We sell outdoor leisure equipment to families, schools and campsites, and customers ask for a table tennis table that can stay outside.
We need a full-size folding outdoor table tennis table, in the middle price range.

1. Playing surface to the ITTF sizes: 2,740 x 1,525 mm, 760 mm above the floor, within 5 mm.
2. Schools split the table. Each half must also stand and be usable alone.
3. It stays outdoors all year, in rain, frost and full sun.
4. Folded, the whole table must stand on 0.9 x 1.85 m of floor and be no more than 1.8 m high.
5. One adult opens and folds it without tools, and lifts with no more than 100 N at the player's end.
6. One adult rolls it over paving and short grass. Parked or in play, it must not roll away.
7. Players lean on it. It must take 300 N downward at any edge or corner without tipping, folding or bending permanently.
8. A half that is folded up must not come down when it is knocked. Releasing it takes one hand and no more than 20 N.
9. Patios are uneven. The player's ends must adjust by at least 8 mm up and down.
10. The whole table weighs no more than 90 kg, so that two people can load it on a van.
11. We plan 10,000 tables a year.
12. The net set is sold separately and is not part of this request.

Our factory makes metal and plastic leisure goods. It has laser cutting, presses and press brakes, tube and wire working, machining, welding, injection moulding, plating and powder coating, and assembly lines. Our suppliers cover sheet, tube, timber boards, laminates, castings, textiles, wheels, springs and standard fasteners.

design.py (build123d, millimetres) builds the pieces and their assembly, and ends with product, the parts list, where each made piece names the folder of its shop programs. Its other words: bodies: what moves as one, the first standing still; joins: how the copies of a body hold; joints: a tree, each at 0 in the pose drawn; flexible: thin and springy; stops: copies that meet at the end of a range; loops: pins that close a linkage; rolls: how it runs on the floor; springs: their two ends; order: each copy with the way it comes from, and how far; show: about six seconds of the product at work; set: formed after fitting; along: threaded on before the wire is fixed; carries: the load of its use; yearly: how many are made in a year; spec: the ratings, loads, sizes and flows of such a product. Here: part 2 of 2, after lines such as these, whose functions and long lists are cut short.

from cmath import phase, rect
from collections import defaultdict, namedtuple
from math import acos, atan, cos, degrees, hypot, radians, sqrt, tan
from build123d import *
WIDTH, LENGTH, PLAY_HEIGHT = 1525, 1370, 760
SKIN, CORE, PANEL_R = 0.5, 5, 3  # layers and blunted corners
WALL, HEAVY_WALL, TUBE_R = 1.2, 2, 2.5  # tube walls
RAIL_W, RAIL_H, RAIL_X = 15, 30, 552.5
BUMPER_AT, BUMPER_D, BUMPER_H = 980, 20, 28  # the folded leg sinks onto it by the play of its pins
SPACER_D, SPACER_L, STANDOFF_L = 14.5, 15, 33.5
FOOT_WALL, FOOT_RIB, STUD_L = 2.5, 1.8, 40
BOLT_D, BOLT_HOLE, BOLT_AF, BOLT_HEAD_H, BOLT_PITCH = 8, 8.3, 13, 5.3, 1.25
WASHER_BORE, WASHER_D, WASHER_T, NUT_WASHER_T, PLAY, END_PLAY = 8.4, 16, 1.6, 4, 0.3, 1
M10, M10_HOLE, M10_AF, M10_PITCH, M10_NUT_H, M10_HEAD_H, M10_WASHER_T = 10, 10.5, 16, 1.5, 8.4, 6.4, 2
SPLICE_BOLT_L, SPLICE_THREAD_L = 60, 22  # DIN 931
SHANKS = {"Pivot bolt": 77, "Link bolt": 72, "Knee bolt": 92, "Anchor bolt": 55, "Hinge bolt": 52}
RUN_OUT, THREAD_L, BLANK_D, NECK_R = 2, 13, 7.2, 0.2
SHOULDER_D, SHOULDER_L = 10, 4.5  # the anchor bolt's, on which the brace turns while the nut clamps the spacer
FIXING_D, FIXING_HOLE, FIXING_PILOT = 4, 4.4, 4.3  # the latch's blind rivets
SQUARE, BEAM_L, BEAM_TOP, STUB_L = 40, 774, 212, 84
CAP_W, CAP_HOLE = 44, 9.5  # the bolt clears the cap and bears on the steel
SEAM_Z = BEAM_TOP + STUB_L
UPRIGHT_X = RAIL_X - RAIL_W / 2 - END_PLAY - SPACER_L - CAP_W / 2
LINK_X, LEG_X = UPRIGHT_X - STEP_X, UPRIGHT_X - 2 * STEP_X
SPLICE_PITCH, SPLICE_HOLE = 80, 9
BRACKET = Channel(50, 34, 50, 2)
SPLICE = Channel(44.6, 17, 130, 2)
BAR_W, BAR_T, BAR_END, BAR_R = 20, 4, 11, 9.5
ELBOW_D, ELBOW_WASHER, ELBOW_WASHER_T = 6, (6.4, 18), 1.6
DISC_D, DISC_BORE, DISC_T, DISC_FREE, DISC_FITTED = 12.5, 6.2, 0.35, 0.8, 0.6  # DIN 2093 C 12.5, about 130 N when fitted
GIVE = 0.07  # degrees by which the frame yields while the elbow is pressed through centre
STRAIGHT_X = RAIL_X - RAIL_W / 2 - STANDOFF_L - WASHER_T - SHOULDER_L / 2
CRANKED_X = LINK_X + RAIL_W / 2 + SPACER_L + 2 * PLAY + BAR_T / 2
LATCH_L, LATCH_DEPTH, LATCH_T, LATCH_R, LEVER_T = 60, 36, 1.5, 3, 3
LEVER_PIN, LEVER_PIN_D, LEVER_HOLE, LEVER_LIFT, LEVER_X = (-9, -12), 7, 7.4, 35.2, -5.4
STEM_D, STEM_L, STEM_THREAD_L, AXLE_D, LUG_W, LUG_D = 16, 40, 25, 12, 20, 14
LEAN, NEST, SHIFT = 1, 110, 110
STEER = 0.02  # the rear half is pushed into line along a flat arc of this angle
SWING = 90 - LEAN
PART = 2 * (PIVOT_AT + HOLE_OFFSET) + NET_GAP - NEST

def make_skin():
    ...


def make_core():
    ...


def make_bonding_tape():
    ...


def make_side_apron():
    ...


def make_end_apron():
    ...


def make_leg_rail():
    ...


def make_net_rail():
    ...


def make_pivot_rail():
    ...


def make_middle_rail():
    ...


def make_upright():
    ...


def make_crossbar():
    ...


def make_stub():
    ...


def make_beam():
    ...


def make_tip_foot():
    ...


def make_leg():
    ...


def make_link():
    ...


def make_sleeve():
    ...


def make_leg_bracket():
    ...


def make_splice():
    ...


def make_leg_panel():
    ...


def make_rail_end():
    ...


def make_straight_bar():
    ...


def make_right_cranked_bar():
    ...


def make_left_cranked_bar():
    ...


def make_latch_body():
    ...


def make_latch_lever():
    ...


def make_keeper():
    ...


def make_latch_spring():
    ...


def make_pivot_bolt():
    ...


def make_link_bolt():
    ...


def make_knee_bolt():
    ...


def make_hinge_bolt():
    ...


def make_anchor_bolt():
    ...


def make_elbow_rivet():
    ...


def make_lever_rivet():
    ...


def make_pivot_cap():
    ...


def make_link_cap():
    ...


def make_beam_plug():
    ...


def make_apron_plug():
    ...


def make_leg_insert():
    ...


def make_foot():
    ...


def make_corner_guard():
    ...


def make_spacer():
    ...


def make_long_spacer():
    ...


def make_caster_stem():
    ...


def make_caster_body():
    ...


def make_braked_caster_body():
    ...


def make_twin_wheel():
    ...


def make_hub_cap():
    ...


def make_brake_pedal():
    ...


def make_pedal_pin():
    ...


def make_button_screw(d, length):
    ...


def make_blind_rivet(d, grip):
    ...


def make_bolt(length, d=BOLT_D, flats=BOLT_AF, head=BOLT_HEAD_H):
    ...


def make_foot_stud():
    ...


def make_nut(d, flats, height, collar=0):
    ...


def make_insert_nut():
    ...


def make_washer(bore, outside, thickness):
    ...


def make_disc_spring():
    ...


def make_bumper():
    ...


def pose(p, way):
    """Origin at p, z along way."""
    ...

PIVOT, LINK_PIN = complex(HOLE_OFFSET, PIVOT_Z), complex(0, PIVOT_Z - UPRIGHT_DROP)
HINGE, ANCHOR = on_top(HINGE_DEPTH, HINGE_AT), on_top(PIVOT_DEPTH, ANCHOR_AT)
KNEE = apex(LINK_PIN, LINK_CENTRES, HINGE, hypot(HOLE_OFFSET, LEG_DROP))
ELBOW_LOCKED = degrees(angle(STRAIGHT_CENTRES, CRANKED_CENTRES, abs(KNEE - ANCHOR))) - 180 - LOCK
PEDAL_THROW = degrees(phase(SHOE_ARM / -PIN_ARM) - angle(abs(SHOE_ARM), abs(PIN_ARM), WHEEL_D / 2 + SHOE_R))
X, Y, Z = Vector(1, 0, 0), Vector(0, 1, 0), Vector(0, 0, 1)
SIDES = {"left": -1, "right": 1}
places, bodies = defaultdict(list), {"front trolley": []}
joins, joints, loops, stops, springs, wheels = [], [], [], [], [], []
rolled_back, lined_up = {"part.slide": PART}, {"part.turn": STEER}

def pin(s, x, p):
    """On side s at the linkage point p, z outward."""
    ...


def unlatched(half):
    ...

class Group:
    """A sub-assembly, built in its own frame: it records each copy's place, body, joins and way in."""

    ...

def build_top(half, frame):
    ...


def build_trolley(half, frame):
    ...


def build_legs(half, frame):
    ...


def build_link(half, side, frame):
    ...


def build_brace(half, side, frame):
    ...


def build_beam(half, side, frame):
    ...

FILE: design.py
def build_carriage(half, frame):
    carriage = Group(f"{half} carriage", frame, f"{half} trolley")
    trolley, keeper = build_trolley(half, frame)
    carriage.take(trolley, Z)
    reach, bolts = SQUARE / 2 + SPLICE.t, [complex(0, SEAM_Z + k * SPLICE_PITCH / 2) for k in (-1, 1)]
    for side, s in SIDES.items():
        carriage.take(build_beam(half, side, frame), -Z)
        for k in -1, 1:
            carriage.put("Splice", Pos(s * UPRIGHT_X + k * reach, 0, SEAM_Z - SPLICE.length / 2) * Rot(0, 0, -k * 90), k * X)
        for p in bolts:
            carriage.bolt("Splice bolt", s, p, UPRIGHT_X + reach, UPRIGHT_X - reach, under_nut=("Washer", WASHER_T))
        carriage.put("Spacer", pin(s, UPRIGHT_X - (SQUARE + SPACER_L) / 2, LINK_PIN), -Y)
        carriage.take(build_link(half, side, frame), -Y)
        carriage.bolt("Link bolt", s, LINK_PIN, UPRIGHT_X + SQUARE / 2, LINK_X - RAIL_W / 2 - PLAY)
    return carriage, keeper


def build_half(half, frame):
    table = Group(f"{half} half", frame, f"{half} trolley")
    top, latch, lever = build_top(half, frame)
    carriage, keeper = build_carriage(half, frame)
    table.take(top, Y)
    table.take(carriage, -Y, travel=400)  # the keeper swings the hook up by its ramp as it enters
    # At SWING the feet stand on the floor
    table.joint(table.body, top.body, pose(PIVOT, 1j), range=[0, SWING + GIVE], holds_by=[lever, keeper],
                after=unlatched(half))
    stops.append({"joint": top.body, "at": 0, "between": [latch, keeper]})
    legs = build_legs(half, frame)
    table.take(legs, -Y)
    rail_in, rail_out = RAIL_X - RAIL_W / 2, RAIL_X + RAIL_W / 2
    for side, s in SIDES.items():
        table.put("Spacer", pin(s, UPRIGHT_X + (CAP_W + SPACER_L) / 2, PIVOT), -Y)
        table.bolt("Pivot bolt", s, PIVOT, UPRIGHT_X - CAP_W / 2, rail_out + PLAY)
        table.bolt("Hinge bolt", s, HINGE, LEG_X - BRACKET.w / 2, LEG_X + BRACKET.w / 2 + PLAY, top.body)
        table.take(build_brace(half, side, frame), -Y)
        table.put("Long spacer", pin(s, rail_in - STANDOFF_L / 2, ANCHOR), -Y, body=top.body)
        table.put("Washer", pin(s, STRAIGHT_X + SHOULDER_L / 2, ANCHOR), -Y, body=top.body)
        table.bolt("Anchor bolt", s, ANCHOR, STRAIGHT_X - SHOULDER_L / 2, rail_out, top.body, under_head=())
        for x in LEG_X + (SQUARE + SPACER_L) / 2, LINK_X + (RAIL_W + SPACER_L) / 2 + PLAY:
            table.put("Spacer", pin(s, x, KNEE), -Y, body=legs.body)
        table.bolt("Knee bolt", s, KNEE, CRANKED_X + BAR_T / 2 + PLAY, LEG_X - SQUARE / 2, legs.body)
    return table


FRONT = Pos(NEST / 2, -SHIFT / 2, 0) * Rot(0, 0, 90)
stored = Group("table", Pos())
stored.take(build_half("front", FRONT), X, PART)
stored.take(build_half("rear", Rot(0, 0, 180) * FRONT), -X, PART)
# Nothing joins the halves: the rear one rolls freely on its casters, here straight back and then sideways
joints.append({"name": "part", "type": "turn-slide", "on": "front trolley", "moves": "rear trolley", "loose": True,
               "axis": -X, "range": [0, PART], "about": Z, "at": [SHIFT / radians(STEER), 0, 0]})


def copies(name, piece):
    return [at * piece for at in places[name]]


if __name__ == "__main__":
    assembly = Compound(children=[
        *copies("Playing skin", make_skin()),  # Playing skin
        *copies("Core", make_core()),  # Core
        *copies("Back skin", make_skin()),  # Back skin
        *copies("Bonding tape", make_bonding_tape()),  # Bonding tape
        *copies("Side apron", make_side_apron()),  # Side apron
        *copies("End apron", make_end_apron()),  # End apron
        *copies("Leg rail", make_leg_rail()),  # Leg rail
        *copies("Net rail", make_net_rail()),  # Net rail
        *copies("Pivot rail", make_pivot_rail()),  # Pivot rail
        *copies("Middle rail", make_middle_rail()),  # Middle rail
        *copies("Upright", make_upright()),  # Upright
        *copies("Crossbar", make_crossbar()),  # Crossbar
        *copies("Stub", make_stub()),  # Stub
        *copies("Beam", make_beam()),  # Beam
        *copies("Tip foot", make_tip_foot()),  # Tip foot
        *copies("Leg", make_leg()),  # Leg
        *copies("Link", make_link()),  # Link
        *copies("Sleeve", make_sleeve()),  # Sleeve
        *copies("Leg bracket", make_leg_bracket()),  # Leg bracket
        *copies("Splice", make_splice()),  # Splice
        *copies("Leg panel", make_leg_panel()),  # Leg panel
        *copies("Straight bar", make_straight_bar()),  # Straight bar
        *copies("Left cranked bar", make_left_cranked_bar()),  # Left cranked bar
        *copies("Right cranked bar", make_right_cranked_bar()),  # Right cranked bar
        *copies("Latch body", make_latch_body()),  # Latch body
        *copies("Latch lever", make_latch_lever()),  # Latch lever
        *copies("Latch spring", make_latch_spring()),  # Latch spring
        *copies("Keeper", make_keeper()),  # Keeper
        *copies("Pivot cap", make_pivot_cap()),  # Pivot cap
        *copies("Link cap", make_link_cap()),  # Link cap
        *copies("Beam plug", make_beam_plug()),  # Beam plug
        *copies("Apron plug", make_apron_plug()),  # Apron plug
        *copies("Rail end", make_rail_end()),  # Rail end
        *copies("Leg insert", make_leg_insert()),  # Leg insert
        *copies("Foot", make_foot()),  # Foot
        *copies("Corner guard", make_corner_guard()),  # Corner guard
        *copies("Spacer", make_spacer()),  # Spacer
        *copies("Long spacer", make_long_spacer()),  # Long spacer
        *copies("Caster stem", make_caster_stem()),  # Caster stem
        *copies("Caster body", make_caster_body()),  # Caster body
        *copies("Braked caster body", make_braked_caster_body()),  # Braked caster body
        *copies("Twin wheel", make_twin_wheel()),  # Twin wheel
        *copies("Hub cap", make_hub_cap()),  # Hub cap
        *copies("Brake pedal", make_brake_pedal()),  # Brake pedal
        *copies("Pedal pin", make_pedal_pin()),  # Pedal pin
        *copies("Caster screw", make_button_screw(M10, 20)),  # Caster screw
        *copies("Caster washer", make_washer(M10_HOLE, 20, M10_WASHER_T)),  # Caster washer
        *copies("Pivot bolt", make_pivot_bolt()),  # Pivot bolt
        *copies("Link bolt", make_link_bolt()),  # Link bolt
        *copies("Knee bolt", make_knee_bolt()),  # Knee bolt
        *copies("Anchor bolt", make_anchor_bolt()),  # Anchor bolt
        *copies("Hinge bolt", make_hinge_bolt()),  # Hinge bolt
        *copies("Splice bolt", make_bolt(SPLICE_BOLT_L)),  # Splice bolt
        *copies("Washer", make_washer(WASHER_BORE, WASHER_D, WASHER_T)),  # Washer
        *copies("Nut washer", make_washer(WASHER_BORE, WASHER_D, NUT_WASHER_T)),  # Nut washer
        *copies("Lock nut", make_nut(BOLT_D, BOLT_AF, 6.8, 2.4)),  # Lock nut

        *copies("Foot stud", make_foot_stud()),  # Foot stud
        *copies("Insert nut", make_insert_nut()),  # Insert nut
        *copies("Elbow rivet", make_elbow_rivet()),  # Elbow rivet
        *copies("Elbow washer", make_washer(*ELBOW_WASHER, ELBOW_WASHER_T)),  # Elbow washer
        *copies("Disc spring", make_disc_spring()),  # Disc spring
        *copies("Lever rivet", make_lever_rivet()),  # Lever rivet
        *copies("Latch rivet", make_blind_rivet(FIXING_D, LATCH_T + WALL)),  # Latch rivet
        *copies("Bumper", make_bumper()),  # Bumper
    ])


def made(material, finish, *names, **more):
    return {name: {"folder": name.lower().replace(" ", "_"), "material": material, "finish": finish, **more} for name in names}


def m8_thread(start, length):
    return [{"male": True, "d": BOLT_D, "pitch": BOLT_PITCH, "from": [0, 0, -start], "to": [0, 0, -start - length]}]


def every(kind, value):
    return {name: value for name in bodies if name.endswith(kind)}


GREY, RED, LIME, BLACK = "#41464d paint", "#96201f paint", "#b4c232 plastic", "black plastic"
CASTER = "twin-wheel swivel castor 152 mm, 75 kg, 16 mm stem tapped M10"
product = {
    "name": "Folding outdoor table tennis table",
    "yearly": 10000,
    "pieces": {
        "Playing skin": {"folder": "skin", "material": "aluminium 3003-H14", "finish": "#2a72b5 paint"},
        "Back skin": {"folder": "skin", "material": "aluminium 3003-H14", "finish": "#b9bab0 paint"},
        "Core": {"bought": f"polyethylene core sheet {WIDTH} x {LENGTH} x {CORE}, with hot-melt tie film on both faces",
                 "material": "LDPE", "finish": BLACK},
        "Bonding tape": {"bought": "double-sided acrylic foam bonding tape, outdoor grade", "material": "foam",
                         "finish": "dark grey plastic", "grams": 90},
        **made("mild steel S235", GREY, "Side apron", "End apron", "Leg rail", "Net rail", "Pivot rail", "Middle rail",
               "Upright", "Crossbar", "Stub", "Beam", "Tip foot", "Leg", "Keeper", "Sleeve"),
        **made("mild steel S235", "#16306e paint", "Link"),
        **made("stainless spring steel 301", "stainless steel", "Latch spring"),
        **made("steel DC01", GREY, "Leg bracket", "Splice", "Leg panel", "Rail end"),
        **made("steel DC01", "black paint", "Straight bar", "Left cranked bar", "Right cranked bar"),
        **made("steel DC01", RED, "Latch body", "Latch lever"),
        **made("PP", BLACK, "Pivot cap", "Link cap", "Beam plug", "Apron plug", "Corner guard", "Foot"),
        **made("PA6", BLACK, "Leg insert", "Spacer", "Long spacer"),
        **made("cold-heading steel C10C", "zinc steel", "Elbow rivet", "Lever rivet", set=True),

        **{name: {**piece, "threads": m8_thread(SHANKS[name] + RUN_OUT, THREAD_L)}
           for name, piece in made("bolt steel 23MnB4", "zinc steel", *SHANKS).items()},
        "Caster stem": {"bought": CASTER, "material": "steel", "finish": "black paint", "grams": 60, "threads": [
            {"male": False, "d": M10, "pitch": M10_PITCH, "from": [0, 0, SQUARE - WALL],
             "to": [0, 0, SQUARE - WALL - STEM_THREAD_L]}]},
        "Caster body": {"bought": CASTER, "material": "PA6", "finish": BLACK, "grams": 130},
        "Braked caster body": {"bought": CASTER, "material": "PA6", "finish": BLACK, "grams": 140},
        "Twin wheel": {"bought": CASTER, "material": "PP", "finish": BLACK, "grams": 420},  # two wheels and an axle
        "Hub cap": {"bought": CASTER, "material": "PP", "finish": LIME, "grams": 3},
        "Brake pedal": {"bought": CASTER, "material": "PA6", "finish": LIME, "grams": 25},
        "Pedal pin": {"bought": CASTER, "material": "steel", "finish": "zinc steel", "grams": 11},
        "Caster screw": {"bought": "ISO7380 M10x20", "finish": "zinc steel"},  # with a DIN 267-28 locking patch
        "Caster washer": {"bought": "ISO7089 M10"},
        "Splice bolt": {"bought": f"hexagon bolt DIN 931 M8x{SPLICE_BOLT_L} 8.8", "material": "bolt steel 23MnB4",
                        "finish": "zinc steel", "threads": m8_thread(SPLICE_BOLT_L - SPLICE_THREAD_L, SPLICE_THREAD_L)},
        "Washer": {"bought": "ISO7089 M8", "finish": "black zinc steel"},
        "Nut washer": {"bought": f"spacer washer {WASHER_BORE} x {WASHER_D} x {NUT_WASHER_T}, black nylon", "material": "PA6",
                       "finish": BLACK},
        "Lock nut": {"bought": "ISO7040 M8"},  # tight at the splices, snug at the anchors, left with play at the pivots
        "Foot stud": {"bought": f"ISO4017 M10x{STUD_L}"},  # with a DIN 267-28 locking patch
        "Insert nut": {"bought": "ISO4032 M10"},
        "Elbow washer": {"bought": "large washer DIN 9021 M6, black nylon", "material": "PA6", "finish": BLACK},
        "Disc spring": {"bought": f"disc spring DIN 2093 C {DISC_D} x {DISC_BORE} x {DISC_T}, free height {DISC_FREE}",
                        "material": "stainless spring steel 301", "finish": "stainless steel", "flexible": True},
        "Latch rivet": {"bought": "blind rivet ISO 15979 4x6", "material": "steel", "finish": "zinc steel", "set": True},
        "Bumper": {"bought": f"FOOT {BUMPER_D}x{BUMPER_H}"},
    },
    "bodies": bodies,
    "joins": joins,
    "joints": joints,
    "loops": loops,
    "stops": stops,
    "springs": springs,
    "rolls": {"along": X, "wheels": wheels},
    "carries": [{"on": ["Playing skin-1"], "newtons": 300}],  # a player leans on the opened top
    "order": stored.steps,
    "show": [
        {"move": rolled_back, "seconds": 1.3},
        {"move": lined_up, "seconds": 0.5},
        {"move": every("latch", LEVER_LIFT), "seconds": 0.5},
        {"move": every("top", SWING), "seconds": 2.7},
        {"move": every("elbow", ELBOW_LOCKED), "seconds": 0.6},
        {"move": every("latch", 0) | every("brake", PEDAL_THROW), "seconds": 0.6},
    ],
    "spec": {
        "size": [None, WIDTH + SHIFT, 1620],
        "grams": 86000,
        "work": [{"drive": "front top", "by": "arm", "out": "front legs", "travel": 80}],
    },
}
